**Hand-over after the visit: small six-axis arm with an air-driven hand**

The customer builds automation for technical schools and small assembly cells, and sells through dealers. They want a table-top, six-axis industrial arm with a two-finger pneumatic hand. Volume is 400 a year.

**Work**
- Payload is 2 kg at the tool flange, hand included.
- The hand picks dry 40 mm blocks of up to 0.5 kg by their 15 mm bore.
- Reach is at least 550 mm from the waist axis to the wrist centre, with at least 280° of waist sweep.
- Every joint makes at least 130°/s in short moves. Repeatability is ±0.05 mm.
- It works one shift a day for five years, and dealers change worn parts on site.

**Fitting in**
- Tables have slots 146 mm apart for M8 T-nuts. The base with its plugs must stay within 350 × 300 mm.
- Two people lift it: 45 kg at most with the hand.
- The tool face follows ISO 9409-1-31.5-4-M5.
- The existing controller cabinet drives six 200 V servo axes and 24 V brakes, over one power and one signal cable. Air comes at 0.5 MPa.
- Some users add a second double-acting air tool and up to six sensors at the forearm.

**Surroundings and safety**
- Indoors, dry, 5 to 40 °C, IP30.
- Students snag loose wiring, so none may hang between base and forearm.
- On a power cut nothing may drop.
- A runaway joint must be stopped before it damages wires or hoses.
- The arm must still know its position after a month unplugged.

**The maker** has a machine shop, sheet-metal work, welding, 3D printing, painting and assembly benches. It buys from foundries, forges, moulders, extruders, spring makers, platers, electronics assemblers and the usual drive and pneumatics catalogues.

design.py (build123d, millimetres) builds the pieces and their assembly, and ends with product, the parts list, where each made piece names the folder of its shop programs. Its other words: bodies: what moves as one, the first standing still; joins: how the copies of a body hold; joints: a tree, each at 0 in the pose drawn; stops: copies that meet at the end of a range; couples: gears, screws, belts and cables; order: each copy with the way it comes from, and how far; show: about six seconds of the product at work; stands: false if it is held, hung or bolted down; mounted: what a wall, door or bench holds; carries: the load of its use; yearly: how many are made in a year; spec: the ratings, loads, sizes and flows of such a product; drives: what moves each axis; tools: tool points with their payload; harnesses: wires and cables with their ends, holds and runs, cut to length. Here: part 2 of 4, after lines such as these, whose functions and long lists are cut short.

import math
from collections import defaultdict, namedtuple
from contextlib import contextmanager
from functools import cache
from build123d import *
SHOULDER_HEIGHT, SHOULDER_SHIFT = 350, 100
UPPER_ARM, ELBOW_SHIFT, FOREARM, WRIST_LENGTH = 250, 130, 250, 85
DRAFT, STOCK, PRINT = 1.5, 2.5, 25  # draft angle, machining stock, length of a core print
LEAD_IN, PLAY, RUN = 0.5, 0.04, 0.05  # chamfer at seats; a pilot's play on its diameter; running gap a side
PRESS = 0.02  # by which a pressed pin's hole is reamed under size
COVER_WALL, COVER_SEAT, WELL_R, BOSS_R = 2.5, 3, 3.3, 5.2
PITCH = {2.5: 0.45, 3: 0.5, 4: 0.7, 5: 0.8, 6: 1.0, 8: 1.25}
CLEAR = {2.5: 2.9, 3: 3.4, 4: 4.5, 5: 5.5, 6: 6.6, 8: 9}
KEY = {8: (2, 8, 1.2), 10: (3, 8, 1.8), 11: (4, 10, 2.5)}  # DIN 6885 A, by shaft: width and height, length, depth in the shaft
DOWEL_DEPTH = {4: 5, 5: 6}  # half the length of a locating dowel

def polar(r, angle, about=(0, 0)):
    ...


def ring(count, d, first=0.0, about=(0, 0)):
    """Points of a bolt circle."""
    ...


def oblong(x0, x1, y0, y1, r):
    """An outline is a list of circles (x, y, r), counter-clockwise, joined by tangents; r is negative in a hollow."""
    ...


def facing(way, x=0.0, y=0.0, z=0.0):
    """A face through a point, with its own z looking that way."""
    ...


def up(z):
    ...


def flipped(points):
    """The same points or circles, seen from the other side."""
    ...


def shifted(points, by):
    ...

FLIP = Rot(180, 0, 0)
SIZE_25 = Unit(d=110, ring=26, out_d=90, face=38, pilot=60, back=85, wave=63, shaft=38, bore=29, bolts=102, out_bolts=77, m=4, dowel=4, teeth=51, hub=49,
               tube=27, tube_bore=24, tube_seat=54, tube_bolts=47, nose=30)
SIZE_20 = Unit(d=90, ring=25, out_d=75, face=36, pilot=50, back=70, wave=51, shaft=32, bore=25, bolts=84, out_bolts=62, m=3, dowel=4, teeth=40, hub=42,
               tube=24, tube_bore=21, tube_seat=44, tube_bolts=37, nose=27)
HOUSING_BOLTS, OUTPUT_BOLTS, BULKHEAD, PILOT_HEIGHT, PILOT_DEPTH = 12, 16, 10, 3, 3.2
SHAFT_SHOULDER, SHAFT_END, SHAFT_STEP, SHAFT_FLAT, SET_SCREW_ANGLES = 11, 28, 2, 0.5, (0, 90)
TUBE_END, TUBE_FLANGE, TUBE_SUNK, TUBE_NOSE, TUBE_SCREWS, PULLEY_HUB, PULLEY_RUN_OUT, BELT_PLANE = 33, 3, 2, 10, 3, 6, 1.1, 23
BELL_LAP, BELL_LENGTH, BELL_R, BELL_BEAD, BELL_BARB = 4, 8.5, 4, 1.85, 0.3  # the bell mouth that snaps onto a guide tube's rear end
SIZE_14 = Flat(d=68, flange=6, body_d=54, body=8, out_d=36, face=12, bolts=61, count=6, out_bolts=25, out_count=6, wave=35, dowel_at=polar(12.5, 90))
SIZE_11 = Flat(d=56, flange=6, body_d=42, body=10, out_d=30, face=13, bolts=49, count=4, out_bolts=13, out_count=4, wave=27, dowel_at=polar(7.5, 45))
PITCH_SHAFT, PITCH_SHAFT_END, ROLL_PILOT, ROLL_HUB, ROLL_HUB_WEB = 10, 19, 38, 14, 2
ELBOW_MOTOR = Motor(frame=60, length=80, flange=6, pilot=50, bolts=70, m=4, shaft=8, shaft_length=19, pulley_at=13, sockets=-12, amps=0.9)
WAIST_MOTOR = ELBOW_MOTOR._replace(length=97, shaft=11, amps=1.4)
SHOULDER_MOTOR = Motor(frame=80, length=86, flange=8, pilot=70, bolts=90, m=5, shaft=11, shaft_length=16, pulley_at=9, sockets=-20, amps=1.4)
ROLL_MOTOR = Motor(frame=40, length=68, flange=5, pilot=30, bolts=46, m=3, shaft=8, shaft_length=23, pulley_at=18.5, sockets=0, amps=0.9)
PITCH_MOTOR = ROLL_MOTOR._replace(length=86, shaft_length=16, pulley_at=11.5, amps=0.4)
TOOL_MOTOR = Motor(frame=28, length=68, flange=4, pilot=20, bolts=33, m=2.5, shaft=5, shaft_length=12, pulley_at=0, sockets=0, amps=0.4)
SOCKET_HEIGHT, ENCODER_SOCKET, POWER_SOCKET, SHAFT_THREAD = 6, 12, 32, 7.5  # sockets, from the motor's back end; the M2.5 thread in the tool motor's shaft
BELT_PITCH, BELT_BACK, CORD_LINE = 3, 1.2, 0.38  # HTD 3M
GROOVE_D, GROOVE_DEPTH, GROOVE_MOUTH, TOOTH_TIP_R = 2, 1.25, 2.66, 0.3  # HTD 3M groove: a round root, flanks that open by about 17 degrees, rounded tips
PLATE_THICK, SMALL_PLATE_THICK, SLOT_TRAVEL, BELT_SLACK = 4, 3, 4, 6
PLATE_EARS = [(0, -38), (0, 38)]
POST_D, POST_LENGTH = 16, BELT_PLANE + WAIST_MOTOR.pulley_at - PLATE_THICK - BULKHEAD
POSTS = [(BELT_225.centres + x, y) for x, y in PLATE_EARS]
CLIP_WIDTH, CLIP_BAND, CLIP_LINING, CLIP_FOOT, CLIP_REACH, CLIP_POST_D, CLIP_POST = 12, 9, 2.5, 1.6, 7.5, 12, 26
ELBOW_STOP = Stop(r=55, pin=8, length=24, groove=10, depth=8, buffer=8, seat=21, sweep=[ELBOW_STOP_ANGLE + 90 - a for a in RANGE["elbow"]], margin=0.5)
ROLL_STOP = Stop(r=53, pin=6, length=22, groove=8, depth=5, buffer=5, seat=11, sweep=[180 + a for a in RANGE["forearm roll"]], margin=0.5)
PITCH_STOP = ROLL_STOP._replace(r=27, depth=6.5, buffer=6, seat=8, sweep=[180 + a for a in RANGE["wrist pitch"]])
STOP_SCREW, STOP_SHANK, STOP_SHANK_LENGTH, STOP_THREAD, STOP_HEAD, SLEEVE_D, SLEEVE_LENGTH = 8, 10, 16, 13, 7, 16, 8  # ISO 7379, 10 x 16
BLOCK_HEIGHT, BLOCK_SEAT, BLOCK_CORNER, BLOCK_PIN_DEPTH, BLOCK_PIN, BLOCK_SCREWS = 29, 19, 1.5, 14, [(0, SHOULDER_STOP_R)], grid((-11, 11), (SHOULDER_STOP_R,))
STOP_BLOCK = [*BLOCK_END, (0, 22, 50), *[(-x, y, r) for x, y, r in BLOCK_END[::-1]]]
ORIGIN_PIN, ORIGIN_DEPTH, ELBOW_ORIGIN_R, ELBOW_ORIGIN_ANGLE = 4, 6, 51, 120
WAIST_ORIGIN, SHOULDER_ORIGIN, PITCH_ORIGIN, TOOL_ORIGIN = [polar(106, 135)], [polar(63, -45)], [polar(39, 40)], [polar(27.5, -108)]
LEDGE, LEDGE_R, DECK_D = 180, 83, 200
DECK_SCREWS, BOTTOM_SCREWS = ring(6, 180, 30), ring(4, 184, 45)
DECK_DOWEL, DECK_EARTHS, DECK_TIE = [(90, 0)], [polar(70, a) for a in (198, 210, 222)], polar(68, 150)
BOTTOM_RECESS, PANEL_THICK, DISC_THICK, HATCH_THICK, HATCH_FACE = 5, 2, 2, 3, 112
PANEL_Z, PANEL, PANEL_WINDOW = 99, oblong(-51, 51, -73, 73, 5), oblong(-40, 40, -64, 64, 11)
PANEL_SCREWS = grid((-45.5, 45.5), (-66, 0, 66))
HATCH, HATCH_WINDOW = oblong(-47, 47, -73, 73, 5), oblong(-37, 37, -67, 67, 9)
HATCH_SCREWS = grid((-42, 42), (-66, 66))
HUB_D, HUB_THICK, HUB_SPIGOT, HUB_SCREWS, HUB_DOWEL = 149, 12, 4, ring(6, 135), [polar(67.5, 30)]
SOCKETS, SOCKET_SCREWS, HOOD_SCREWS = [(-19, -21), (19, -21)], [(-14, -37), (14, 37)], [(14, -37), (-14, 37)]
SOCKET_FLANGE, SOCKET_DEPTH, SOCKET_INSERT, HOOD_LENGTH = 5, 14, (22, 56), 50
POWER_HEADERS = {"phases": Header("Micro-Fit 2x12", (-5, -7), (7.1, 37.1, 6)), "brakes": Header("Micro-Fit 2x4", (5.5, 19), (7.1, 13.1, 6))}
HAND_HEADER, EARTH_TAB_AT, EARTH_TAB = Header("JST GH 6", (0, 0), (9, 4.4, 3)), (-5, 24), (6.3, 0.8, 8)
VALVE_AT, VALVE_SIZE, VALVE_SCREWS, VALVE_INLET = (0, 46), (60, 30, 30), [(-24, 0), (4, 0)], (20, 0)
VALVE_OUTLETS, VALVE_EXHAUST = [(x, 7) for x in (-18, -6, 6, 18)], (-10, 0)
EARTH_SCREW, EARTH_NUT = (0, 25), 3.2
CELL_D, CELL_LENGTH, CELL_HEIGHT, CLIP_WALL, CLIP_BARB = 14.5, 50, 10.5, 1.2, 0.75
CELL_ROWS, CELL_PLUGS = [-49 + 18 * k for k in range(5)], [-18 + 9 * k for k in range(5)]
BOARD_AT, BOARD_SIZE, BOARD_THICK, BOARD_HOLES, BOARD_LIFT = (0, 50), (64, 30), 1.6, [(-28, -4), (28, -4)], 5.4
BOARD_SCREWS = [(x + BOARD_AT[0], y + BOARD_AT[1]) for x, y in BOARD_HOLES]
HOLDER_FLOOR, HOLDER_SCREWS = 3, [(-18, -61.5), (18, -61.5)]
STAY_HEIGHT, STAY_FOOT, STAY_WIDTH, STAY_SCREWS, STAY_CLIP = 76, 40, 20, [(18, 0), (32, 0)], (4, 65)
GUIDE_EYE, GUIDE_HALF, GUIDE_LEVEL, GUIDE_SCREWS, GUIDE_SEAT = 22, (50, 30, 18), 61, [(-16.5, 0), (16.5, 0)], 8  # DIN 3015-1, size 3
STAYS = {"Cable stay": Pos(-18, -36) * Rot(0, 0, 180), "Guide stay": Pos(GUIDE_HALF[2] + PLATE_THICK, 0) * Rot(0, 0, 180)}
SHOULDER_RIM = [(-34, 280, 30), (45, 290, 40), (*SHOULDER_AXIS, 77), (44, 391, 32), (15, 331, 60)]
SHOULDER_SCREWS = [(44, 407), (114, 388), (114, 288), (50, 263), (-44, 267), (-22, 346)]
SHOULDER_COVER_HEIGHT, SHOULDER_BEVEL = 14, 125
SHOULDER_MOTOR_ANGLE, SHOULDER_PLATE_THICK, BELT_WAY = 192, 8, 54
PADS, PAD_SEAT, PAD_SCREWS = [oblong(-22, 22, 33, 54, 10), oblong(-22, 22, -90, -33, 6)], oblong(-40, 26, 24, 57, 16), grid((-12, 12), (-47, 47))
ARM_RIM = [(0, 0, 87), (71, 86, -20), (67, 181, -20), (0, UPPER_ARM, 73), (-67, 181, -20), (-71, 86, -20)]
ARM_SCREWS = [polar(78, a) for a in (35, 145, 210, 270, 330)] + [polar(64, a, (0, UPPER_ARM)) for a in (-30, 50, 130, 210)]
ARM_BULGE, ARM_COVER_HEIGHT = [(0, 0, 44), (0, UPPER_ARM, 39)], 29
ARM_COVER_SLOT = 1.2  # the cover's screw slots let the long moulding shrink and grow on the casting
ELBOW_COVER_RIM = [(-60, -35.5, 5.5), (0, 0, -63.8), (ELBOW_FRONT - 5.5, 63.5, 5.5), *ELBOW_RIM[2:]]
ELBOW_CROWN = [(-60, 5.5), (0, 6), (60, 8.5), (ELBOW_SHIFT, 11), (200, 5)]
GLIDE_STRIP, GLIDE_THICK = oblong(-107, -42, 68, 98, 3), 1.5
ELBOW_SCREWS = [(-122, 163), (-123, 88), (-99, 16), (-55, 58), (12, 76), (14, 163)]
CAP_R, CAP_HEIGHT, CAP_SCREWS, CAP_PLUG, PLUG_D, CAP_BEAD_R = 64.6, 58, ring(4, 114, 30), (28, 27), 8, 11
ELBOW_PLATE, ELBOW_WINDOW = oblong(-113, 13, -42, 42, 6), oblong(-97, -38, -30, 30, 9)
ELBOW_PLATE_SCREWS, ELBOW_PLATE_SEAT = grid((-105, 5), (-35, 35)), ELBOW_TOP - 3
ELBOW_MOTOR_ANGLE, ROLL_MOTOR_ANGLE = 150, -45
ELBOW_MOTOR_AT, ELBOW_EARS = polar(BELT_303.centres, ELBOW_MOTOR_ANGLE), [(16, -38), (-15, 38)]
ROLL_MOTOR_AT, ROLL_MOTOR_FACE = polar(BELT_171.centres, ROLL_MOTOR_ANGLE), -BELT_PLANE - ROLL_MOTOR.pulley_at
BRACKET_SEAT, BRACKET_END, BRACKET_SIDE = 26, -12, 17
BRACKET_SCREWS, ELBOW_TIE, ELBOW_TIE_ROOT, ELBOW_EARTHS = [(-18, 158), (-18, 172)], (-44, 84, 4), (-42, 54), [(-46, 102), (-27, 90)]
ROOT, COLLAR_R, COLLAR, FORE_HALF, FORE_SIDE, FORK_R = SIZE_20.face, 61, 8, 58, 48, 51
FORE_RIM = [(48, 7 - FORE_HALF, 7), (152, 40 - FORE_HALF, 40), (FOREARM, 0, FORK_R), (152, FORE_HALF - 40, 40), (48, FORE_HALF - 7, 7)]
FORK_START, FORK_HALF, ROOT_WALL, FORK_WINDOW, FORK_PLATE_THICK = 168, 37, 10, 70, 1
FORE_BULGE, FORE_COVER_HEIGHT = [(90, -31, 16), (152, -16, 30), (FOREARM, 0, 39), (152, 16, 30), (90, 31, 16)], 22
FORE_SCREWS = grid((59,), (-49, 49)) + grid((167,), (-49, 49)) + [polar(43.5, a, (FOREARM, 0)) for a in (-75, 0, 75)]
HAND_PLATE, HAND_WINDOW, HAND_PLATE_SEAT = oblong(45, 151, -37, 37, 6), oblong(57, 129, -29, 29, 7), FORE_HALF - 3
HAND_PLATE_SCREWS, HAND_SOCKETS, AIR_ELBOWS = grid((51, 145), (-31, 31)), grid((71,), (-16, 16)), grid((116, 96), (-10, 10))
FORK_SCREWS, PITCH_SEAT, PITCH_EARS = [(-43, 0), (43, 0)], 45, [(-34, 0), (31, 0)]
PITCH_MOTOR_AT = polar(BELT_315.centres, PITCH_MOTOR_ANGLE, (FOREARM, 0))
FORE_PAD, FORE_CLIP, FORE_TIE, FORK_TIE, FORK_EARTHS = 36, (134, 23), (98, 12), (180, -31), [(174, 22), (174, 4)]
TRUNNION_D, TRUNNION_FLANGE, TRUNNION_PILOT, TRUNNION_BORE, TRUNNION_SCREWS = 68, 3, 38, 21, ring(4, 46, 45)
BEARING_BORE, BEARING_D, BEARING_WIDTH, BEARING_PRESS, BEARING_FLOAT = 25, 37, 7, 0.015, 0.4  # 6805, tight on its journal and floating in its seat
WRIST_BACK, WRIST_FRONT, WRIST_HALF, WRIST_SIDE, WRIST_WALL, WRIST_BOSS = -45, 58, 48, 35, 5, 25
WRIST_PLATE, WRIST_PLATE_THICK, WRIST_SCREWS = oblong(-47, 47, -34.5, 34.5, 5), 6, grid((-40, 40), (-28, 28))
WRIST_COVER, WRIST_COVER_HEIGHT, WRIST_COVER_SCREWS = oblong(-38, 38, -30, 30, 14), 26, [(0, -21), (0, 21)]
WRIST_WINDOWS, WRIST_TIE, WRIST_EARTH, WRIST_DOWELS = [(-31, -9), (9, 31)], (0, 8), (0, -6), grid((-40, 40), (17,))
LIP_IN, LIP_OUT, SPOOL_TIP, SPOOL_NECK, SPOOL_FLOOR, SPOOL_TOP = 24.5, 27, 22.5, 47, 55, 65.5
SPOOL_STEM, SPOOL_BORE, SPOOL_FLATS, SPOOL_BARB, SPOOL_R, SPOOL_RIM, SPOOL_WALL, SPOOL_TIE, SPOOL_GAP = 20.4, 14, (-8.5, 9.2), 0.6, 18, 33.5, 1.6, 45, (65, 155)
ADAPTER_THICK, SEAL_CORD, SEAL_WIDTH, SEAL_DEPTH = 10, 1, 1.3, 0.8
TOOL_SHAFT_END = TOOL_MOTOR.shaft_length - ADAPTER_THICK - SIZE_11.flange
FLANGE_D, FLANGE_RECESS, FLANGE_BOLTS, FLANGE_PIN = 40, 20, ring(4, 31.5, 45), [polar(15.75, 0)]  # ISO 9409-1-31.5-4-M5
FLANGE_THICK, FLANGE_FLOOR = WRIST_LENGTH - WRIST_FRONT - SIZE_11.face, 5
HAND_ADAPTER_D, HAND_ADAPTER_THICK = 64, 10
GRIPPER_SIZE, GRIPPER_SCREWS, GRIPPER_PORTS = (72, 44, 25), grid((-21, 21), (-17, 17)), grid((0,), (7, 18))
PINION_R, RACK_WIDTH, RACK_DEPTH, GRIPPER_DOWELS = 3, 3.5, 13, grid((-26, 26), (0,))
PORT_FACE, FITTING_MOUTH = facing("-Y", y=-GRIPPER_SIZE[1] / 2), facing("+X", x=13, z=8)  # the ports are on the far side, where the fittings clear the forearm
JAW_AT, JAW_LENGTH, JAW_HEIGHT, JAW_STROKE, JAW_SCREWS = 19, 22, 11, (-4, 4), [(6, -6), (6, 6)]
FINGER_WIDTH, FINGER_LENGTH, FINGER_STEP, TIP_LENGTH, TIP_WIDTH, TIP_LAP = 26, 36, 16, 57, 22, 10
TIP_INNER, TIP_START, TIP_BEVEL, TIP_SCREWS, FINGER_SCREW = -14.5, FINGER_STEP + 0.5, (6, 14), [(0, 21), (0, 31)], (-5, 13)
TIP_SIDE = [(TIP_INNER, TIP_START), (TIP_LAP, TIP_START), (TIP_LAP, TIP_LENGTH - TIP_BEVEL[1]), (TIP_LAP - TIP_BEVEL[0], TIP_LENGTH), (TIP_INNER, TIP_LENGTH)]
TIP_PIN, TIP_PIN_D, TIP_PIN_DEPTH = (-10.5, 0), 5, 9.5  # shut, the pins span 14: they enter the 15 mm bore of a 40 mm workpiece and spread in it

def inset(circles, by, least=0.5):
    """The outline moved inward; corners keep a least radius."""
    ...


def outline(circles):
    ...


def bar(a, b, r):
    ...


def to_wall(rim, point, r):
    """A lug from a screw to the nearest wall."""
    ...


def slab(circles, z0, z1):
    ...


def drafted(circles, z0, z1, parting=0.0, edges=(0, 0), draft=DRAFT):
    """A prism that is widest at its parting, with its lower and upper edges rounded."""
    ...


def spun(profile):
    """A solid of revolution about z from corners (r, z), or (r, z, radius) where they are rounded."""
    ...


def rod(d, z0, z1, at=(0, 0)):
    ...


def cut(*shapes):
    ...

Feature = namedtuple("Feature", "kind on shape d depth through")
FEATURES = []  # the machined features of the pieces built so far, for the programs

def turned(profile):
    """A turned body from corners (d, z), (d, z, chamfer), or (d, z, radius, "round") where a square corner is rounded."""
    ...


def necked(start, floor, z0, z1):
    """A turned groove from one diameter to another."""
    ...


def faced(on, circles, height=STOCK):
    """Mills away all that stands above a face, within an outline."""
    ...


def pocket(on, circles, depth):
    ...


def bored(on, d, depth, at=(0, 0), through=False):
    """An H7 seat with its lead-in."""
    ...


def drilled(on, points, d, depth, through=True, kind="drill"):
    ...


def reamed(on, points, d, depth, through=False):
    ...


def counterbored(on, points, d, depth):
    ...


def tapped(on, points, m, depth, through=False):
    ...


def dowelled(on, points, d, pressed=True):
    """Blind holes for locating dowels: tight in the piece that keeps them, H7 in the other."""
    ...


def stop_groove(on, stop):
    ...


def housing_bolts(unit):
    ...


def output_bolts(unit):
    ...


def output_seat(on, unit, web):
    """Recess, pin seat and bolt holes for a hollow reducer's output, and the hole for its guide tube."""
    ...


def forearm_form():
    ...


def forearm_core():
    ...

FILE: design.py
def make_forearm():
    near, far, root, top = up(FORE_SIDE), facing("-Z", z=-FORE_SIDE), facing("-X", x=ROOT), facing("+Y", y=HAND_PLATE_SEAT)
    side = oblong(ROOT + COLLAR + 0.5, FOREARM + 70, -85, 85, 26)
    with BuildPart() as part:
        add(forearm_form())
        cut(forearm_core())
        faced(near, side, COLLAR_R - FORE_SIDE)
        tapped(near, FORE_SCREWS, 3, 6)
        pocket(near, [(FOREARM, 0, SIZE_14.d / 2 + 0.5)], FORE_SIDE - PITCH_SEAT)
        bored(up(PITCH_SEAT), SIZE_14.body_d, PITCH_SEAT - FORK_HALF, (FOREARM, 0), True)
        tapped(up(PITCH_SEAT), ring(SIZE_14.count, SIZE_14.bolts, 30, (FOREARM, 0)), 3, PITCH_SEAT - FORK_HALF, True)
        pocket(near, shifted(oblong(-29, 24, -22, 22, 6), PITCH_MOTOR_AT), 10)
        tapped(near, shifted(PITCH_EARS, PITCH_MOTOR_AT), 3, 7.5)
        faced(far, side, COLLAR_R - FORE_SIDE)
        tapped(far, FORE_SCREWS, 3, 6)
        bored(far, TRUNNION_PILOT, FORE_SIDE - FORK_HALF, (FOREARM, 0), True)
        tapped(far, flipped([FORK_TIE]) + [(FOREARM + x, y) for x, y in TRUNNION_SCREWS], 3, 8)
        pocket(far, oblong(ROOT + ROOT_WALL, ROOT + ROOT_WALL + 22, -43, 43, 10.5), FORE_SIDE + 35)  # seat of the bolt heads
        reamed(far, [(FOREARM - PITCH_STOP.r, 0)], PITCH_STOP.pin, FORE_SIDE - FORK_HALF, True)
        reamed(far, flipped(shifted(PITCH_ORIGIN, (FOREARM, 0))), ORIGIN_PIN, FORE_SIDE - FORK_HALF, True)
        tapped(far, flipped(FORK_EARTHS), 4, FORE_SIDE - FORK_HALF, True)
        for at, m in ((FORE_TIE, 3), (FORE_CLIP, 4)):
            faced(facing("-Z", *at, FORE_PAD), [(0, 0, 10.5)])
            tapped(near, [at], m, FORE_SIDE - FORE_PAD, True)
        faced(root, [(0, 0, COLLAR_R + 10)], 2 * STOCK + 1)
        output_seat(root, SIZE_20, ROOT_WALL)
        stop_groove(root, ROLL_STOP)
        reamed(root * up(-ROLL_STOP.depth), [(0, ROLL_STOP.r)], ORIGIN_PIN, COLLAR + 1 - ROLL_STOP.depth, True)
        faced(top, inset(HAND_PLATE, -0.5), 3.5)
        pocket(top, HAND_WINDOW, 7.5)
        tapped(top, HAND_PLATE_SCREWS, 3, 7)
        tapped(facing("+X", x=FORK_START), FORK_SCREWS, 3, 6, True)
    return part.part


@cache
def wrist_form():
    back, front = WRIST_BACK - STOCK, WRIST_FRONT + 2 * STOCK
    return drafted([(back + 12, 12 - WRIST_HALF, 12), (front - 5, 5 - WRIST_HALF, 5), (front - 5, WRIST_HALF - 5, 5), (back + 12, WRIST_HALF - 12, 12)], -WRIST_SIDE, WRIST_SIDE, edges=(3.5, 3.5))


@cache
def wrist_core():
    side, half = WRIST_SIDE - WRIST_WALL, WRIST_HALF - WRIST_WALL
    with BuildPart() as part:
        add(drafted(oblong(WRIST_BACK + 8, WRIST_FRONT + PRINT + 5, -half, half, 6), -side, side, edges=(4, 4)))
        for y0, y1 in WRIST_WINDOWS:  # the bar between them carries the cable tie and the earth screw
            add(drafted(oblong(WRIST_BACK - PRINT, 0, y0, y1, 6), -20, 20, edges=(4, 4)))
        cut(slab(oblong(WRIST_BACK, 37, -WRIST_HALF, WRIST_HALF, 1), -WRIST_SIDE, -WRIST_BOSS), rod(48, WRIST_BOSS - 1, WRIST_SIDE), rod(26, -WRIST_SIDE, 2 - LIP_IN))
        cut(*[facing("+X") * slab(bar((y, z), (y, WRIST_SIDE), 5), WRIST_FRONT - 16, WRIST_FRONT + STOCK) for y, z in WRIST_DOWELS])
        cut(*[facing("+X") * slab(bar((y, z), (y * 1.2, z * 1.3), 5.5), WRIST_FRONT - 16, WRIST_FRONT + STOCK) for y, z in WRIST_SCREWS])
    return part.part


def make_wrist_housing():
    near, far, front, back = up(WRIST_SIDE), facing("-Z", z=-WRIST_SIDE), facing("+X", x=WRIST_FRONT), facing("-X", x=WRIST_BACK)
    seat, bolts, lip = PITCH_SEAT - SIZE_14.face, ring(SIZE_14.out_count, SIZE_14.out_bolts), facing("-Z", z=-LIP_OUT)
    with BuildPart() as part:
        add(wrist_form())
        cut(wrist_core())
        faced(front, oblong(-62, 62, -50, 50, 26), 2 * STOCK + 1)
        tapped(front, WRIST_SCREWS, 4, 10)
        dowelled(front, WRIST_DOWELS, 4)
        faced(back, oblong(-62, 62, -50, 50, 26))
        tapped(back, [*WRIST_COVER_SCREWS, WRIST_TIE], 3, 9, True)
        tapped(back, [WRIST_EARTH], 4, 9, True)
        bored(near, SIZE_14.out_d, WRIST_SIDE - seat)
        drilled(up(seat), bolts, CLEAR[3], seat - WRIST_BOSS + 1)
        dowelled(up(seat), flipped([SIZE_14.dowel_at]), 4)
        bored(far, BEARING_D, BEARING_WIDTH + BEARING_FLOAT)
        pocket(lip * up(1), [(0, 0, 17)], 1)
        pocket(front, oblong(-22, 22, -LIP_IN, 18 - LIP_IN, 8.5), WRIST_FRONT + 14)
        pocket(lip, flipped(inset(oblong(-SPOOL_STEM / 2, SPOOL_STEM / 2, *SPOOL_FLATS, 3.3), -0.15)), LIP_OUT - LIP_IN + 0.5)
        drilled(lip, bolts, 7, LIP_OUT - LIP_IN)  # the driver's way to the reducer's screws
        stop_groove(far, PITCH_STOP)
        reamed(far, flipped(PITCH_ORIGIN), ORIGIN_PIN, ORIGIN_DEPTH)
        counterbored(facing("-Z", z=WRIST_BOSS - 1), bolts, 6.8, 2)
    return part.part


# ================================================================ moulded covers: z = 0 is the seat
def hollow_with_wells(inside, screws, height, rim=None):
    """Hollows a cover and sinks a well for each screw; with a rim, the bosses join the wall."""
    bosses = [to_wall(rim, p, BOSS_R) if rim else [(*p, BOSS_R)] for p in screws]
    lean = height * math.tan(math.radians(1))
    cut(inside.cut(*[drafted(inset(b, -lean), -1, height, height, draft=1) for b in bosses]))
    cut(*[Pos(*p) * spun([(0, 0), (CLEAR[3] / 2, 0), (CLEAR[3] / 2, COVER_SEAT), (WELL_R, COVER_SEAT), (WELL_R + lean, height + 1), (0, height + 1)]) for p in screws])


def roofed(rim, roof, edge, wall=0.0):
    """A drafted rim under a roof, with the edge between them rounded; with a wall, the room inside."""
    with BuildPart() as part:
        add(drafted(inset(rim, wall), 0, 20, draft=2))
        add(up(-wall) * roof, mode=Mode.INTERSECT)
        if edge > wall:
            seams = [e for e in part.edges() if e.bounding_box().min.Z > 1]
            sides = [e for f in part.faces() if f.bounding_box().min.Z < 1 for e in f.edges()]
            fillet([e for e in seams if any(e.is_same(s) for s in sides)], edge - wall)
    return part.part


def make_shoulder_cover():
    rim, high = inset(SHOULDER_RIM, 1.8), SHOULDER_COVER_HEIGHT
    with BuildPart() as roof:
        with BuildSketch(Plane.XZ) as side:
            Polygon((-100, -5), (190, -5), (190, high - 8), (SHOULDER_BEVEL, high), (-100, high), align=None)
            fillet(side.vertices().sort_by_distance((SHOULDER_BEVEL, high, 0))[0], 60)
        extrude(amount=-2 * SHOULDER_HEIGHT)
    with BuildPart() as part:
        add(roofed(rim, roof.part, 5))
        hollow_with_wells(roofed(rim, roof.part, 5, COVER_WALL), SHOULDER_SCREWS, high)
    return part.part


@cache
def elbow_roof():
    with BuildPart() as roof:
        with BuildSketch(Plane.YZ):
            with BuildLine():
                Spline(*ELBOW_CROWN)
                Polyline(ELBOW_CROWN[-1], (ELBOW_CROWN[-1][0], -5), (ELBOW_CROWN[0][0], -5), ELBOW_CROWN[0])
            make_face()
        extrude(amount=150, both=True)
    return roof.part


def make_elbow_cover():
    rim, roof = inset(ELBOW_COVER_RIM, 1.4), elbow_roof()
    with BuildPart() as part:
        add(roofed(rim, roof, 2.5))
        hollow_with_wells(roofed(rim, roof, 2.5, COVER_WALL), ELBOW_SCREWS, 12)
    return part.part


def make_glide_strip():  # it lines the elbow cover where the forearm roll's harness slides
    roof = elbow_roof()
    with BuildPart() as part:
        extrude(outline(GLIDE_STRIP), 12)
        add(up(-COVER_WALL) * roof, mode=Mode.INTERSECT)
        cut(up(-COVER_WALL - GLIDE_THICK) * roof)
    return part.part


def cup_cover(rim, height, edge, screws, draft, holes=()):
    with BuildPart() as part:
        add(drafted(rim, 0, height, edges=(0, edge), draft=draft))
        hollow_with_wells(drafted(inset(rim, COVER_WALL), 0, height - COVER_WALL, edges=(0, edge - COVER_WALL), draft=draft), screws, height, rim)
        for at in holes:
            cut(rod(PLUG_D, 0, height, at))
    return part.part


def make_elbow_cap():
    with BuildPart() as part:
        add(cup_cover([(0, 0, CAP_R)], CAP_HEIGHT, 5, CAP_SCREWS, 1, [CAP_PLUG]))
        add(Pos(*CAP_PLUG, CAP_HEIGHT) * spun([(CAP_BEAD_R - 1, 0), (CAP_BEAD_R + 1, 0), (CAP_BEAD_R + 0.4, 0.8), (CAP_BEAD_R - 0.4, 0.8)]))  # bead round the plug
    return part.part


def make_wrist_cover():
    return cup_cover(WRIST_COVER, WRIST_COVER_HEIGHT, 11, WRIST_COVER_SCREWS, 3)


def blister_cover(rim, bulge, height, screws, slope, slot=0):
    """A flat flange with a raised blister; with a slot, its screw holes are that much longer along y."""
    with BuildPart() as part:
        add(drafted(rim, 0, COVER_SEAT, edges=(0, 1.2), draft=3))
        add(drafted(bulge, COVER_SEAT - 0.5, height, COVER_SEAT - 0.5, (0, 10), slope))
        room = inset(bulge, COVER_WALL / math.cos(math.radians(slope)) - (COVER_SEAT - 0.5) * math.tan(math.radians(slope)))
        cut(drafted(room, 0, height - COVER_WALL, 0, (0, 10 - COVER_WALL), slope))
        cut(*[slab(bar((x, y - slot / 2), (x, y + slot / 2), CLEAR[3] / 2), 0, COVER_SEAT) if slot else rod(CLEAR[3], 0, COVER_SEAT, (x, y)) for x, y in screws])
    return part.part


def make_forearm_cover():
    rim = inset([(x + 3 if x < 100 else x, y, r) for x, y, r in FORE_RIM], 1.8)
    return blister_cover(rim, FORE_BULGE, FORE_COVER_HEIGHT, FORE_SCREWS, 14)


def make_upper_arm_cover():
    return blister_cover(flipped(inset(ARM_RIM, 0.5)), flipped(ARM_BULGE), ARM_COVER_HEIGHT, flipped(ARM_SCREWS), 20, ARM_COVER_SLOT)


# ================================================================ turned pieces
def make_drive_plate():
    top, d = up(BULKHEAD), DECK_D - 0.1
    with BuildPart() as part:
        turned([(SIZE_25.back, 0, LEAD_IN), (d, 0, LEAD_IN), (d, BULKHEAD, LEAD_IN), (SIZE_25.back, BULKHEAD, LEAD_IN)])
        tapped(top, housing_bolts(SIZE_25) + DECK_EARTHS, 4, BULKHEAD, True)
        drilled(top, POSTS, CLEAR[4], BULKHEAD)
        tapped(top, [DECK_TIE], 3, BULKHEAD, True)
        reamed(top, DECK_DOWEL, 5, BULKHEAD, True)
        drilled(top, DECK_SCREWS, CLEAR[5], BULKHEAD)
        drilled(top, HUB_SCREWS, 14, BULKHEAD)  # the driver's way to the shoulder's screws
    return part.part


def make_waist_hub():
    top, unit, high = up(HUB_THICK), SIZE_25, HUB_THICK + HUB_SPIGOT
    bolts, bore = output_bolts(unit), unit.nose + 2
    with BuildPart() as part:
        turned([(bore, PILOT_DEPTH), (unit.pilot, PILOT_DEPTH), (unit.pilot, 0, LEAD_IN), (HUB_D, 0, LEAD_IN), (HUB_D, HUB_THICK, LEAD_IN),
                (unit.pilot - PLAY, HUB_THICK), (unit.pilot - PLAY, high, LEAD_IN), (bore, high, 3)])
        drilled(top, bolts, CLEAR[4], HUB_THICK)
        counterbored(top, bolts, 8, 4.5)
        drilled(top, HUB_SCREWS, CLEAR[5], HUB_THICK)
        dowelled(top, HUB_DOWEL, 5)
        dowelled(facing("-Z"), [(unit.out_bolts / 2, 0)], unit.dowel)
    return part.part

def tip_diameter(teeth):
    return round(teeth * BELT_PITCH / math.pi - 2 * CORD_LINE, 2)


def belt_grooves(teeth, z0, z1):
    r = tip_diameter(teeth) / 2
    tips, root = r - TOOTH_TIP_R - 0.01, r - GROOVE_DEPTH + GROOVE_D / 2
    half = math.degrees(math.asin(GROOVE_MOUTH / 2 / tips))
    groove = ((tips, -half, TOOTH_TIP_R), (root, 0, -GROOVE_D / 2), (tips, half, TOOTH_TIP_R))
    toothed = [(*polar(at, 360 * k / teeth + angle), radius) for k in range(teeth) for at, angle, radius in groove]
    FEATURES.append(Feature("teeth", up(z1), toothed, GROOVE_D, z1 - z0, False))
    cut(rod(2 * r + 2, z0, z1).cut(slab(toothed, z0, z1)))


def reducer_pulley(unit):
    bore, tip, length = unit.shaft - SHAFT_STEP, tip_diameter(unit.teeth), SHAFT_END - SHAFT_SHOULDER
    with BuildPart() as part:
        turned([(bore, 0, LEAD_IN), (unit.hub, 0, LEAD_IN), (unit.hub, PULLEY_HUB), (tip, PULLEY_HUB), (tip, length, 0.3), (bore, length, LEAD_IN)])
        necked(unit.hub, math.floor(tip - 2 * GROOVE_DEPTH), PULLEY_HUB, PULLEY_HUB + PULLEY_RUN_OUT)  # the belt grooves run out into it
        belt_grooves(unit.teeth, PULLEY_HUB + PULLEY_RUN_OUT - 0.1, length)
        for angle in SET_SCREW_ANGLES:
            tapped(Rot(0, 0, angle) * facing("+X", x=unit.hub / 2, z=PULLEY_HUB / 2), [(0, 0)], 3, (unit.hub - bore) / 2 + 0.5, True)
    return part.part


def make_pulley_51():
    return reducer_pulley(SIZE_25)


def make_pulley_40():
    return reducer_pulley(SIZE_20)


def guide_tube(unit):
    """Centred and screwed in the reducer's output, it runs clear of the input shaft; its nose leads the harness through the link's web."""
    seat, nose, flange, bell = unit.face - TUBE_SUNK, unit.face + TUBE_NOSE, unit.tube_seat - 0.1, BELL_LAP - TUBE_END
    top = seat + TUBE_FLANGE
    with BuildPart() as part:
        turned([(unit.tube_bore, -TUBE_END), (unit.tube, -TUBE_END, LEAD_IN), (unit.tube, seat), (flange, seat, 0.3), (flange, top), (unit.nose, top), (unit.nose, nose, 0.3), (unit.tube_bore, nose, 2.5, "round")])
        necked(unit.tube, unit.tube - 2 * (BELL_BARB + RUN), bell - BELL_BEAD - RUN, bell + 2 * RUN)
        drilled(up(top), ring(TUBE_SCREWS, unit.tube_bolts), CLEAR[3], TUBE_FLANGE)
    return part.part


def make_guide_tube_25():
    return guide_tube(SIZE_25)


def make_guide_tube_20():
    return guide_tube(SIZE_20)


def bell_mouth(unit):
    """The harness leaves the guide tube over its rounded lip."""
    bead, d = unit.tube - 2 * BELL_BARB, unit.tube_bore + 2 * BELL_R + 2
    with BuildPart() as part:
        turned([(bead, 0, 0.3), (d, 0, LEAD_IN), (d, BELL_LENGTH, LEAD_IN), (unit.tube_bore, BELL_LENGTH, BELL_R, "round"), (unit.tube_bore, BELL_LAP), (bead, BELL_LAP)])
        necked(bead, unit.tube + 2 * RUN, BELL_BEAD, BELL_LAP)
    return part.part


def make_bell_mouth_25():
    return bell_mouth(SIZE_25)


def make_bell_mouth_20():
    return bell_mouth(SIZE_20)


def spacer(d, bore, length):
    with BuildPart() as part:
        turned([(bore, 0), (d, 0, LEAD_IN), (d, length, LEAD_IN), (bore, length)])
    return part.part


def make_motor_post():
    with BuildPart() as part:
        add(spacer(POST_D, 4 - PITCH[4], POST_LENGTH))
        tapped(up(POST_LENGTH), [(0, 0)], 4, POST_LENGTH, True)
    return part.part


def make_stop_sleeve():
    return spacer(SLEEVE_D, STOP_SHANK + 0.1, SLEEVE_LENGTH)


def make_clip_post():
    return spacer(CLIP_POST_D, CLEAR[4], CLIP_POST)


def make_trunnion():
    fork, shoulder, journal = FORE_SIDE - FORK_HALF - 1, FORE_SIDE - WRIST_SIDE, BEARING_BORE + BEARING_PRESS
    end = shoulder + BEARING_WIDTH
    with BuildPart() as part:
        turned([(TRUNNION_BORE, -TRUNNION_FLANGE, 3), (TRUNNION_D, -TRUNNION_FLANGE, LEAD_IN), (TRUNNION_D, 0), (TRUNNION_PILOT - PLAY, 0), (TRUNNION_PILOT - PLAY, fork, LEAD_IN),
                (28, fork), (28, shoulder), (journal, shoulder), (journal, end, LEAD_IN), (TRUNNION_BORE, end, LEAD_IN)])
        drilled(facing("-Z", z=-TRUNNION_FLANGE), TRUNNION_SCREWS, CLEAR[3], TRUNNION_FLANGE)
        reamed(facing("-Z", z=-TRUNNION_FLANGE), [(-PITCH_STOP.r, 0)], PITCH_STOP.pin - PRESS, TRUNNION_FLANGE, True)
    return part.part


def make_motor_adapter():
    back, floor = facing("-Z"), ADAPTER_THICK - 2.2
    with BuildPart() as part:
        turned([(TOOL_MOTOR.pilot, SEAL_DEPTH, 0.2), (TOOL_MOTOR.pilot + 2 * SEAL_WIDTH, SEAL_DEPTH), (TOOL_MOTOR.pilot + 2 * SEAL_WIDTH, 0), (SIZE_11.d, 0, LEAD_IN), (SIZE_11.d, ADAPTER_THICK, LEAD_IN), (ROLL_PILOT, ADAPTER_THICK, 0.3), (ROLL_PILOT, floor), (TOOL_MOTOR.pilot, floor)])
        drilled(back, ring(SIZE_11.count, SIZE_11.bolts, 30), CLEAR[3], ADAPTER_THICK)
        tapped(back, ring(4, TOOL_MOTOR.bolts, 45), TOOL_MOTOR.m, 5)
    return part.part


def make_tool_flange():
    top = up(FLANGE_THICK)
    with BuildPart() as part:
        turned([(5, 0), (SIZE_11.out_d, 0), (SIZE_11.out_d, -2, 0.3), (FLANGE_D, -2, LEAD_IN), (FLANGE_D, FLANGE_THICK, LEAD_IN),
                (FLANGE_RECESS, FLANGE_THICK, LEAD_IN), (FLANGE_RECESS, FLANGE_FLOOR), (5, FLANGE_FLOOR)])
        tapped(top, FLANGE_BOLTS, 5, 9)
        dowelled(top, FLANGE_PIN, 5, pressed=False)
        drilled(up(FLANGE_FLOOR), ring(SIZE_11.out_count, SIZE_11.out_bolts), CLEAR[3], FLANGE_FLOOR)
        reamed(up(FLANGE_FLOOR), [SIZE_11.dowel_at], 4, FLANGE_FLOOR, True)
    return part.part


def make_hand_adapter():
    top = up(HAND_ADAPTER_THICK)
    with BuildPart() as part:
        turned([(10, -4), (FLANGE_RECESS - PLAY, -4, LEAD_IN), (FLANGE_RECESS - PLAY, 0), (HAND_ADAPTER_D, 0, 1), (HAND_ADAPTER_D, HAND_ADAPTER_THICK, LEAD_IN), (10, HAND_ADAPTER_THICK)])
        drilled(top, FLANGE_BOLTS, CLEAR[5], HAND_ADAPTER_THICK)
        counterbored(top, FLANGE_BOLTS, 10, 5.5)
        dowelled(facing("-Z"), flipped(FLANGE_PIN), 5)
        tapped(top, GRIPPER_SCREWS, 4, HAND_ADAPTER_THICK, True)
        dowelled(top, GRIPPER_DOWELS, 4)
        reamed(top, TOOL_ORIGIN, ORIGIN_PIN, HAND_ADAPTER_THICK, True)
    return part.part


# ================================================================ milled pieces
def make_wrist_plate():
    back = facing("-Z")
    with BuildPart() as part:
        extrude(outline(WRIST_PLATE), WRIST_PLATE_THICK)
        bored(back, SIZE_11.body_d, WRIST_PLATE_THICK, through=True)
        tapped(back, flipped(ring(SIZE_11.count, SIZE_11.bolts, -30)), 3, WRIST_PLATE_THICK, True)
        drilled(back, WRIST_SCREWS, CLEAR[4], WRIST_PLATE_THICK)
        reamed(back, flipped(WRIST_DOWELS), 4, WRIST_PLATE_THICK, True)
        reamed(back, flipped(TOOL_ORIGIN), ORIGIN_PIN, WRIST_PLATE_THICK, True)
    return part.part


def make_stop_block():
    top = up(BLOCK_HEIGHT)
    with BuildPart() as part:
        extrude(outline(STOP_BLOCK), BLOCK_HEIGHT)
        drilled(top, BLOCK_SCREWS, CLEAR[6], BLOCK_HEIGHT)
        counterbored(top, BLOCK_SCREWS, 10.5, BLOCK_HEIGHT - BLOCK_SEAT)
        reamed(facing("-Z"), flipped(BLOCK_PIN), ELBOW_STOP.pin - PRESS, BLOCK_PIN_DEPTH)
    return part.part


def finger_side(side):
    return facing("+Y" if side > 0 else "-Y", FINGER_SCREW[0], side * FINGER_WIDTH / 2, FINGER_SCREW[1])


def make_finger():
    half = FINGER_WIDTH / 2
    with BuildPart() as part:
        Box(FINGER_WIDTH, FINGER_WIDTH, FINGER_LENGTH, align=(Align.CENTER, Align.CENTER, Align.MIN))
        pocket(facing("+X", x=half), oblong(-25, 25, FINGER_STEP, FINGER_LENGTH + 12, 9), half)
        tapped(facing("+X"), TIP_SCREWS, 4, half, True)
        drilled(up(FINGER_STEP), JAW_SCREWS, CLEAR[4], FINGER_STEP)
        counterbored(up(FINGER_STEP), JAW_SCREWS, 8, 4.5)
        for side in (-1, 1):
            tapped(finger_side(side), [(0, 0)], 4, 7.5)
    return part.part


def make_finger_tip():
    with BuildPart() as part:
        with BuildSketch(Plane.XZ):
            Polygon(*TIP_SIDE, align=None)
        extrude(amount=TIP_WIDTH / 2, both=True)
        pocket(facing("-X", x=TIP_INNER), flipped(oblong(-25, 25, 0, FINGER_LENGTH, 9)), -TIP_INNER)
        drilled(facing("-X"), flipped(TIP_SCREWS), CLEAR[4], TIP_LAP)
        reamed(up(TIP_LENGTH), [TIP_PIN], TIP_PIN_D - PRESS, TIP_PIN_DEPTH)
    return part.part


# ================================================================ sheet pieces
def motor_plate(motor, ears, thick, pull=0):
    """A plate whose slots let the motor slide to tension its belt."""
    with BuildPart() as part:
        with BuildSketch() as plan:
            RectangleRounded(motor.frame, motor.frame, 4)
            for x, y in ears:
                add(outline(bar((x, y), (x, y / 2) if y else (x / 2, y), motor.m + 4.5)))
            with Locations(*ears):
                SlotCenterToCenter(SLOT_TRAVEL, CLEAR[motor.m], rotation=pull, mode=Mode.SUBTRACT)
            Circle(motor.pilot / 2 + 0.15, mode=Mode.SUBTRACT)
        extrude(amount=thick)
        tapped(up(thick), ring(4, motor.bolts, 45), motor.m, thick, True)
    return part.part


def make_motor_plate():
    return motor_plate(WAIST_MOTOR, PLATE_EARS, PLATE_THICK)


def make_shoulder_motor_plate():
    """Thick aluminium, to lead the motor's heat into the casting; the belt leaves by its open side."""
    motor, half = SHOULDER_MOTOR, SHOULDER_MOTOR.frame / 2
    with BuildPart() as part:
        with BuildSketch():
            add(outline(oblong(-half, half + 4, -half, half, 4)))
            RectangleRounded(44, 108, 8)
            Circle(motor.pilot / 2 + 0.15, mode=Mode.SUBTRACT)
            Rectangle(motor.frame, BELT_WAY, align=(Align.MAX, Align.CENTER), mode=Mode.SUBTRACT)
            with Locations(*PAD_SCREWS):
                SlotCenterToCenter(SLOT_TRAVEL, 5.8, mode=Mode.SUBTRACT)
        extrude(amount=SHOULDER_PLATE_THICK)
        tapped(up(SHOULDER_PLATE_THICK), ring(4, motor.bolts, 45), motor.m, SHOULDER_PLATE_THICK, True)
    return part.part


def make_elbow_motor_plate():
    return motor_plate(ELBOW_MOTOR, ELBOW_EARS, PLATE_THICK, ELBOW_MOTOR_ANGLE)


def make_pitch_motor_plate():
    return motor_plate(PITCH_MOTOR, PITCH_EARS, SMALL_PLATE_THICK)


def angle_section(t, along, high):
    """A strip bent square at an inner radius of one thickness, with its outer corner at the origin."""
    with BuildSketch() as section:
        Polygon((0, 0), (along, 0), (along, t), (t, t), (t, high), (0, high), align=None)
        fillet(section.vertices().sort_by_distance((t, t, 0))[0], t)
        fillet(section.vertices().sort_by_distance((0, 0, 0))[0], 2 * t)
    return section.sketch


def make_roll_motor_bracket():
    t, half = SMALL_PLATE_THICK, ROLL_MOTOR.frame / 2
    x0 = round(BRACKET_SIDE - ROLL_MOTOR_AT[0])
    corner = BRACKET_SEAT + t - ROLL_MOTOR_AT[1]
    with BuildPart() as part:
        extrude(outline(oblong(-half, half, -half, half, 4)), t)
        extrude(Plane((x0, corner, 0), x_dir=(0, -1, 0), z_dir=(-1, 0, 0)) * angle_section(t, corner, BRACKET_END - ROLL_MOTOR_FACE), half - x0, dir=(1, 0, 0))
        cut(rod(ROLL_MOTOR.pilot + 0.3, 0, t))
        with BuildSketch(Plane.XZ.offset(-corner)):
            with Locations(*[(y - ELBOW_SHIFT - ROLL_MOTOR_AT[0], x - ROLL_MOTOR_FACE) for x, y in BRACKET_SCREWS]):
                SlotCenterToCenter(SLOT_TRAVEL - 1, CLEAR[3])
        extrude(amount=t, mode=Mode.SUBTRACT)
        tapped(facing("-Z"), ring(4, ROLL_MOTOR.bolts, 45), ROLL_MOTOR.m, t, True)
    return part.part


def stay(width, m, holes):
    with BuildPart() as part:
        extrude(Plane.XZ * angle_section(PLATE_THICK, STAY_FOOT, STAY_HEIGHT), width / 2, both=True)
        tapped(facing("-X"), flipped(holes), m, PLATE_THICK, True)
        tapped(facing("-Z"), STAY_SCREWS, 4, PLATE_THICK, True)
    return part.part


def make_cable_stay():
    return stay(STAY_WIDTH, 4, [STAY_CLIP])


def make_guide_stay():
    return stay(GUIDE_HALF[0], 6, shifted(GUIDE_SCREWS, (0, GUIDE_LEVEL)))


def panel(rim, holes, threads=(), windows=(), thick=PANEL_THICK):
    with BuildPart() as part:
        with BuildSketch():
            add(outline(rim))
            for d, points in holes:
                with Locations(*points):
                    Circle(d / 2, mode=Mode.SUBTRACT)
            for at in windows:
                with Locations(at):
                    RectangleRounded(SOCKET_INSERT[0] + 1, SOCKET_INSERT[1] + 1, 1, mode=Mode.SUBTRACT)
        extrude(amount=thick)
        for m, points in threads:
            tapped(up(thick), points, m, thick, True)
    return part.part


def make_connector_panel():
    holes = [(CLEAR[4], PANEL_SCREWS + shifted(VALVE_SCREWS, VALVE_AT)), (14, shifted([VALVE_INLET, VALVE_EXHAUST], VALVE_AT))]
    return panel(PANEL, holes, [(3, [p for at in SOCKETS for p in shifted(SOCKET_SCREWS, at)]), (4, [EARTH_SCREW])], SOCKETS, HATCH_THICK)


def make_battery_cover():
    return panel(HATCH, [(CLEAR[4], HATCH_SCREWS)], [(3, flipped(HOLDER_SCREWS + BOARD_SCREWS))], thick=HATCH_THICK)


def stay_holes():
    return [tuple(point(foot, *at)[:2]) for foot in STAYS.values() for at in STAY_SCREWS]


def make_bottom_plate():
    return panel([(0, 0, DECK_D / 2 - 0.5)], [(CLEAR[4], BOTTOM_SCREWS + stay_holes())])


def make_glide_disc():  # the waist's harness slides on it
    return panel([(0, 0, LEDGE_R - 1)], [(CLEAR[4], stay_holes())], thick=DISC_THICK)


def make_elbow_plate():
    return panel(ELBOW_PLATE, [(CLEAR[3], ELBOW_PLATE_SCREWS)])


def make_hand_plate():
    return panel(HAND_PLATE, [(CLEAR[3], HAND_PLATE_SCREWS), (12.3, HAND_SOCKETS), (8.3, AIR_ELBOWS)])


def make_fork_plate():
    return panel(oblong(-50, 50, 1 - FORK_HALF, FORK_HALF - 1, 4), [(CLEAR[3], FORK_SCREWS)], thick=FORK_PLATE_THICK)


# ================================================================ printed pieces and the board
def make_wrist_spool():
    """The tool motor's leads lie still in its stem and are tied to its drum, on which they wind and unwind like a clock spring."""
    bore, stem, under = SPOOL_BORE / 2, SPOOL_STEM / 2, SPOOL_WALL - SPOOL_FLOOR
    with BuildPart() as part:
        add(spun([(bore, -SPOOL_TIP, 1), (stem, -SPOOL_TIP), (stem, -SPOOL_NECK - 2), (stem + 4, under), (SPOOL_RIM, under), (SPOOL_RIM, -SPOOL_FLOOR, 1), (bore, -SPOOL_FLOOR, SPOOL_FLOOR - SPOOL_NECK)]))
        with BuildSketch(Plane.XY.offset(-SPOOL_TOP)):
            SlotArc(Edge.make_three_point_arc(*[polar(SPOOL_R - 1, a) for a in (SPOOL_GAP[1], 270, SPOOL_GAP[0])]), 2)
        extrude(amount=SPOOL_TOP - SPOOL_FLOOR)
        with Locations(*[Rot(0, 0, SPOOL_TIE) * Pos(SPOOL_R - 1, 0, -SPOOL_FLOOR - rise) for rise in (0, 6)]):  # windows for the tie
            Box(4, 3.5, 1.6, align=(Align.CENTER, Align.CENTER, Align.MAX), mode=Mode.SUBTRACT)
        with BuildSketch(Plane.YZ):  # two unlike flats, each with a barb
            for side, y in zip((-1, 1), SPOOL_FLATS):
                notch = [(0, -LIP_OUT), (3, -LIP_OUT), (3, -SPOOL_TIP), (0, -SPOOL_TIP), (SPOOL_BARB, 0.6 - LIP_IN), (SPOOL_BARB, 0.15 - LIP_IN), (0, 0.15 - LIP_IN)]
                Polygon(*[(y + side * out, z) for out, z in notch[::side]], align=None)
        extrude(amount=stem, both=True, mode=Mode.SUBTRACT)
        with Locations((-4.5, 0, -SPOOL_TIP), (4.5, 0, -SPOOL_TIP)):  # slits let the barbs spring
            Box(1, SPOOL_STEM, 18, align=(Align.CENTER, Align.CENTER, Align.MAX), mode=Mode.SUBTRACT)
    return part.part


def make_battery_holder():
    bore = CELL_D + 0.2
    with BuildPart() as part:
        extrude(outline(oblong(-32, 32, -65.5, 56, 7)), HOLDER_FLOOR)
        with BuildSketch(Plane.YZ):
            with Locations(*[(y, CELL_HEIGHT) for y in CELL_ROWS]):
                Circle(bore / 2 + CLIP_WALL)
                Circle(bore / 2, mode=Mode.SUBTRACT)
                mouth = [(CELL_D / 2 - CLIP_BARB, 0), (CELL_D / 2 - CLIP_BARB, 4.2), (8.9, 6.6), (8.9, 10)]
                Polygon(*mouth, *[(-y, z) for y, z in mouth[::-1]], align=None, mode=Mode.SUBTRACT)
        extrude(amount=10, both=True)
        with Locations(*[(x, sum(CELL_ROWS) / 5, HOLDER_FLOOR) for x in (-CELL_LENGTH / 2 - 1.3, CELL_LENGTH / 2 + 1.3)]):
            Box(2, 84, 4, align=(Align.CENTER, Align.CENTER, Align.MIN))
        add([rod(8, 0, BOARD_LIFT, p) for p in BOARD_SCREWS])
        cut(*[rod(CLEAR[3], 0, BOARD_LIFT, p) for p in BOARD_SCREWS + HOLDER_SCREWS])
    return part.part


def make_battery_board():
    with BuildPart() as part:
        with BuildSketch():
            Rectangle(*BOARD_SIZE)
            with Locations(*BOARD_HOLES):
                Circle(1.6, mode=Mode.SUBTRACT)
        extrude(amount=BOARD_THICK)
    return part.part


# ================================================================ bought drives
def make_unit_housing(unit):
    """Input cover, outer ring of the crossed roller bearing, and the hat-shaped flexspline."""
    shaft, wave, out, back = unit.shaft / 2 + RUN, unit.wave / 2 + RUN, unit.out_d / 2 + RUN, (unit.back - PLAY) / 2
    with BuildPart() as part:
        add(spun([(shaft, -BULKHEAD), (back - LEAD_IN, -BULKHEAD), (back, LEAD_IN - BULKHEAD), (back, 0), (unit.d / 2, 0), (unit.d / 2, unit.ring), (out, unit.ring),
                  (out, 17), (out + 2, 15), (out, 13), (out, 4), (wave + 0.6, 4), (wave + 0.6, unit.ring), (wave, unit.ring), (wave, -2), (shaft, -2)]))
        cut(*[rod(CLEAR[unit.m], 0, unit.ring, p) for p in housing_bolts(unit)])
    return part.part


def make_unit_output(unit):
    """Circular spline, inner ring and output cover."""
    shaft, spline, out, pilot, top = unit.shaft / 2 + RUN, unit.wave / 2 + 1, unit.out_d / 2, (unit.pilot - PLAY) / 2, unit.face + PILOT_HEIGHT
    seat, floor, bore = unit.tube_seat / 2, unit.face - TUBE_SUNK, unit.bore / 2
    with BuildPart() as part:
        add(spun([(spline, 4.5), (out, 4.5), (out, 13), (out + 2, 15), (out, 17), (out, unit.face), (pilot, unit.face), (pilot, top - LEAD_IN), (pilot - LEAD_IN, top), (seat, top), (seat, floor),
                  (bore + LEAD_IN, floor), (bore, floor - LEAD_IN), (bore, unit.face - 4), (shaft, unit.face - 4), (shaft, unit.ring + 1), (spline, unit.ring + 1)]))
        cut(*[rod(unit.m, unit.face - 12, unit.face, p) for p in output_bolts(unit)])
        cut(*[rod(3, floor - 6, floor, p) for p in ring(TUBE_SCREWS, unit.tube_bolts)])
        cut(rod(unit.dowel, unit.face - DOWEL_DEPTH[unit.dowel], unit.face, (unit.out_bolts / 2, 0)))
    return part.part


def flat(d, z0, z1):
    return Solid.make_box(2, d, z1 - z0, Plane((d / 2 - SHAFT_FLAT, -d / 2, z0)))


def make_key(shaft):
    """In its place on a shaft along z, a quarter turn from the flat."""
    width, length, sunk = KEY[shaft]
    with BuildPart() as part:
        with BuildSketch(Plane.XZ.offset(sunk - shaft / 2)):
            SlotOverall(length, width, rotation=90)
        extrude(amount=-width)
    return part.part


def make_unit_input(unit):
    """Hollow shaft with the wave generator."""
    shaft, end, wave = unit.shaft / 2, (unit.shaft - SHAFT_STEP - PLAY) / 2, unit.wave / 2
    with BuildPart() as part:
        add(spun([(unit.bore / 2, -SHAFT_END), (end, -SHAFT_END), (end, -SHAFT_SHOULDER), (shaft, -SHAFT_SHOULDER), (shaft, -1.9), (shaft + 2, -1.9), (shaft + 2, unit.ring - 10),
                  (wave, unit.ring - 10), (wave, unit.ring), (shaft + 2, unit.ring), (shaft + 2, unit.ring + 0.9), (shaft, unit.ring + 0.9), (shaft, unit.face - 5), (unit.bore / 2, unit.face - 5)]))
        cut(*[Rot(0, 0, -angle) * flat(unit.shaft - SHAFT_STEP, -SHAFT_END, -SHAFT_SHOULDER) for angle in SET_SCREW_ANGLES])
    return part.part


def make_flat_housing(unit):
    """Flanged housing of a wrist reducer; the size 14 carries its input shaft, the size 11 is open to its motor."""
    room, body, out = unit.wave / 2 + 1.5, (unit.body_d - PLAY) / 2, unit.out_d / 2 + RUN
    if unit == SIZE_14:
        back = [(room, -5.5), (6 + RUN, -5.5), (6 + RUN, -9), (22, -9), (22, -unit.flange)]
    else:
        back = [(room, -8), ((ROLL_PILOT - PLAY) / 2 - LEAD_IN, -8), ((ROLL_PILOT - PLAY) / 2, -7.5), ((ROLL_PILOT - PLAY) / 2, -6), (19.85, -6), (19.85, -5.2), (21.15, -5.2), (21.15, -6)]
    with BuildPart() as part:
        add(spun([*back, (unit.d / 2, -unit.flange), (unit.d / 2, 0), (body, 0), (body, unit.body - LEAD_IN), (body - LEAD_IN, unit.body), (out, unit.body), (out, 7), (out + 2, 5), (out, 3), (out, 1), (room, 1)]))
        cut(*[rod(CLEAR[3], -unit.flange, 0, p) for p in ring(unit.count, unit.bolts, -30)])
    return part.part


def make_flat_output(unit):
    """Output flange with the flexspline cup; only the size 11, whose open back takes an anvil, has its pin pressed in."""
    out, cup = (unit.out_d - PLAY) / 2, unit.wave / 2 + RUN
    with BuildPart() as part:
        add(spun([(0, 1.5), (cup, 1.5), (cup, -5), (cup + 0.4, -5), (cup + 0.4, 2), (out, 2.5), (out, 3), (out + 2, 5), (out, 7), (out, unit.face - LEAD_IN), (out - LEAD_IN, unit.face), (0, unit.face)]))
        cut(*[rod(3, unit.face - 7, unit.face, p) for p in ring(unit.out_count, unit.out_bolts)])
        cut(rod(4 - PRESS * (unit == SIZE_11), unit.face - DOWEL_DEPTH[4], unit.face, unit.dowel_at))
    return part.part


def make_pitch_input():
    wave, end = SIZE_14.wave / 2, PITCH_SHAFT / 2 - 0.01
    with BuildPart() as part:
        add(spun([(0, -PITCH_SHAFT_END), (end, -PITCH_SHAFT_END), (end, -10), (6, -10), (6, -5.4), (8, -5.4), (8, -5), (wave, -5), (wave, 0), (4, 0), (4, 1.4), (0, 1.4)]))
        cut(flat(PITCH_SHAFT, -PITCH_SHAFT_END, -10), up(PITCH_SEAT - FORE_SIDE - PITCH_MOTOR.pulley_at) * FLIP * make_key(PITCH_SHAFT))
    return part.part


def make_tool_input():
    """Wave generator with a blind D bore, whose floor a screw draws onto the end of the motor's shaft."""
    bore, wave, floor = TOOL_MOTOR.shaft / 2, SIZE_11.wave / 2, TOOL_SHAFT_END
    with BuildPart() as part:
        add(spun([(0, floor), (bore, floor), (bore, LEAD_IN - 11), (bore + LEAD_IN, -11), (ROLL_HUB / 2, -11), (ROLL_HUB / 2, -5), (wave, -5), (wave, -LEAD_IN), (wave - LEAD_IN, 0), (0, 0)]))
        add(flat(TOOL_MOTOR.shaft + 0.04, LEAD_IN - 11, floor))
        cut(rod(CLEAR[2.5], floor, 0), rod(5, floor + ROLL_HUB_WEB, 0))
    return part.part


def make_motor(motor):
    """Stator, brake and encoder housing: z = 0 is the flange, the sockets look along +x."""
    half, bolts = motor.frame / 2, ring(4, motor.bolts, 45)
    with BuildPart() as part:
        with BuildSketch():
            RectangleRounded(motor.frame, motor.frame, motor.frame / 12)
        extrude(amount=-motor.length)
        chamfer(part.faces().sort_by(Axis.Z)[0].edges(), 1)
        cut(*[slab(bar(p, (2 * p[0], 2 * p[1]), motor.m + 1), -motor.length, -motor.flange) for p in bolts])
        cut(*[rod(CLEAR[motor.m], -motor.flange, 0, p) for p in bolts])
        add(rod(motor.pilot - PLAY, 0, 2))
        for back, wide, high in ((ENCODER_SOCKET, 10.2, 4.4), (POWER_SOCKET, 10.1, 7.1)):
            with Locations((half + SOCKET_HEIGHT / 2, motor.sockets, back - motor.length)):
                Box(SOCKET_HEIGHT, wide + 2.4, high + 2.4)
                Box(SOCKET_HEIGHT, wide, high, mode=Mode.SUBTRACT)
        cut(rod(motor.shaft + 2 * RUN, 8 - motor.length, 2), rod(half + 0.6, -motor.length / 2 - 0.1, -9.9))
    return part.part

def make_rotor(motor):
    with BuildPart() as part:
        add([rod(motor.shaft - 0.02, 9 - motor.length, motor.shaft_length), rod(motor.frame / 2, -motor.length / 2, -10)])
        chamfer(part.faces().sort_by(Axis.Z)[-1].edges(), 0.3)
        cut(flat(motor.shaft, 4, motor.shaft_length))
        cut(up(motor.pulley_at) * make_key(motor.shaft) if motor.pulley_at else rod(2.5, motor.shaft_length - SHAFT_THREAD, motor.shaft_length))
    return part.part


def make_stock_pulley(teeth, width, bore):
    """A flanged catalogue pulley; z = 0 is the middle of the belt."""
    tip, half, (key, _, sunk) = tip_diameter(teeth), width / 2 + 0.5, KEY[bore]
    with BuildPart() as part:
        add(rod(tip, -half, half))
        belt_grooves(teeth, -half, half)
        add([rod(tip + 4, -half - 1, -half), rod(tip + 4, half, half + 1)])
        cut(rod(bore, -half - 1, half + 1), facing("+X") * rod(3, 0, tip))
        Box(key + 0.02, bore / 2 - sunk + key + 0.2, width + 3, align=(Align.CENTER, Align.MIN, Align.CENTER), mode=Mode.SUBTRACT)
    return part.part


def make_belt(belt):
    wheels = [(0, 0, tip_diameter(belt.large) / 2 + 0.02), (belt.centres, 0, tip_diameter(belt.small) / 2 + 0.02)]
    with BuildPart() as part:
        with BuildSketch():  # the belt's teeth are left out
            add(outline(inset(wheels, -BELT_BACK)))
            add(outline(wheels), mode=Mode.SUBTRACT)
        extrude(amount=belt.width / 2, both=True)
    return part.part


# ================================================================ other bought parts
def make_gripper_body():
    length, _, high = GRIPPER_SIZE
    with BuildPart() as part:
        with BuildSketch():
            RectangleRounded(*GRIPPER_SIZE[:2], 3)
        extrude(amount=high)
        travel = JAW_LENGTH + JAW_STROKE[1] - JAW_STROKE[0]
        for x in (-JAW_AT, JAW_AT):
            with Locations((x, 0, high - 2)):
                Box(travel, 12.1, 4, mode=Mode.SUBTRACT)
            with Locations((x, 0, high - 7)):
                Box(travel, 18.1, 6.1, mode=Mode.SUBTRACT)
        with Locations((0, 0, high - 11.55)):
            Box(2 * (JAW_AT + JAW_STROKE[1] + 1), 2 * (PINION_R + RACK_WIDTH + 1), 3.1, mode=Mode.SUBTRACT)
        cut(rod(PINION_R + 2 * RUN, high - RACK_DEPTH - 6, high - RACK_DEPTH))
        cut(*[rod(CLEAR[4], 0, high, p) for p in GRIPPER_SCREWS])
        cut(*[rod(7.6, high - 3, high, p) for p in GRIPPER_SCREWS])
        cut(*[rod(4, 0, DOWEL_DEPTH[4] + 1, p) for p in GRIPPER_DOWELS])
        cut(*[PORT_FACE * rod(5, -6, 0, p) for p in GRIPPER_PORTS])
    return part.part


def make_gripper_jaw():
    with BuildPart() as part:
        for z0, z1, wide in ((-10, -4, 18), (-4, 0.1, 12), (0.1, JAW_HEIGHT, 24)):
            with Locations((0, 0, (z0 + z1) / 2)):
                Box(JAW_LENGTH, wide, z1 - z0)
        with Locations((0, PINION_R + 0.8, -RACK_DEPTH)):  # its rack, without teeth
            for length, high in ((30, 2.2), (6, 3)):
                Box(length, RACK_WIDTH, high, align=(Align.MAX, Align.MIN, Align.MIN))
        cut(*[rod(4, JAW_HEIGHT - 10, JAW_HEIGHT, p) for p in JAW_SCREWS])
    return part.part


def make_gripper_pinion():
    return spun([(0, -6), (PINION_R / 2, -6), (PINION_R / 2, 0), (PINION_R, 0), (PINION_R, 2.9), (0, 2.9)])


def make_base_socket(headers):
    with BuildPart() as part:
        extrude(outline(oblong(-18, 18, -42, 42, 3)), SOCKET_FLANGE)
        Box(*SOCKET_INSERT, SOCKET_DEPTH, align=(Align.CENTER, Align.CENTER, Align.MAX))
        Box(SOCKET_INSERT[0] - 3.8, SOCKET_INSERT[1] - 3.8, 2 * SOCKET_FLANGE, mode=Mode.SUBTRACT)
        cut(*[rod(CLEAR[3], 0, SOCKET_FLANGE, p) for p in SOCKET_SCREWS], *[rod(3, 0, SOCKET_FLANGE, p) for p in HOOD_SCREWS])
        for header in headers.values():
            with Locations((*header.at, -SOCKET_DEPTH)):
                Box(*header.size, align=(Align.CENTER, Align.CENTER, Align.MIN), mode=Mode.SUBTRACT)
        if headers is POWER_HEADERS:
            with Locations((*EARTH_TAB_AT, -SOCKET_DEPTH)):
                Box(*EARTH_TAB, align=(Align.CENTER, Align.CENTER, Align.MAX))
    return part.part


HOOD_OUTLET = Pos(0, 23, HOOD_LENGTH - 10) * Rot(-45, 0, 0)
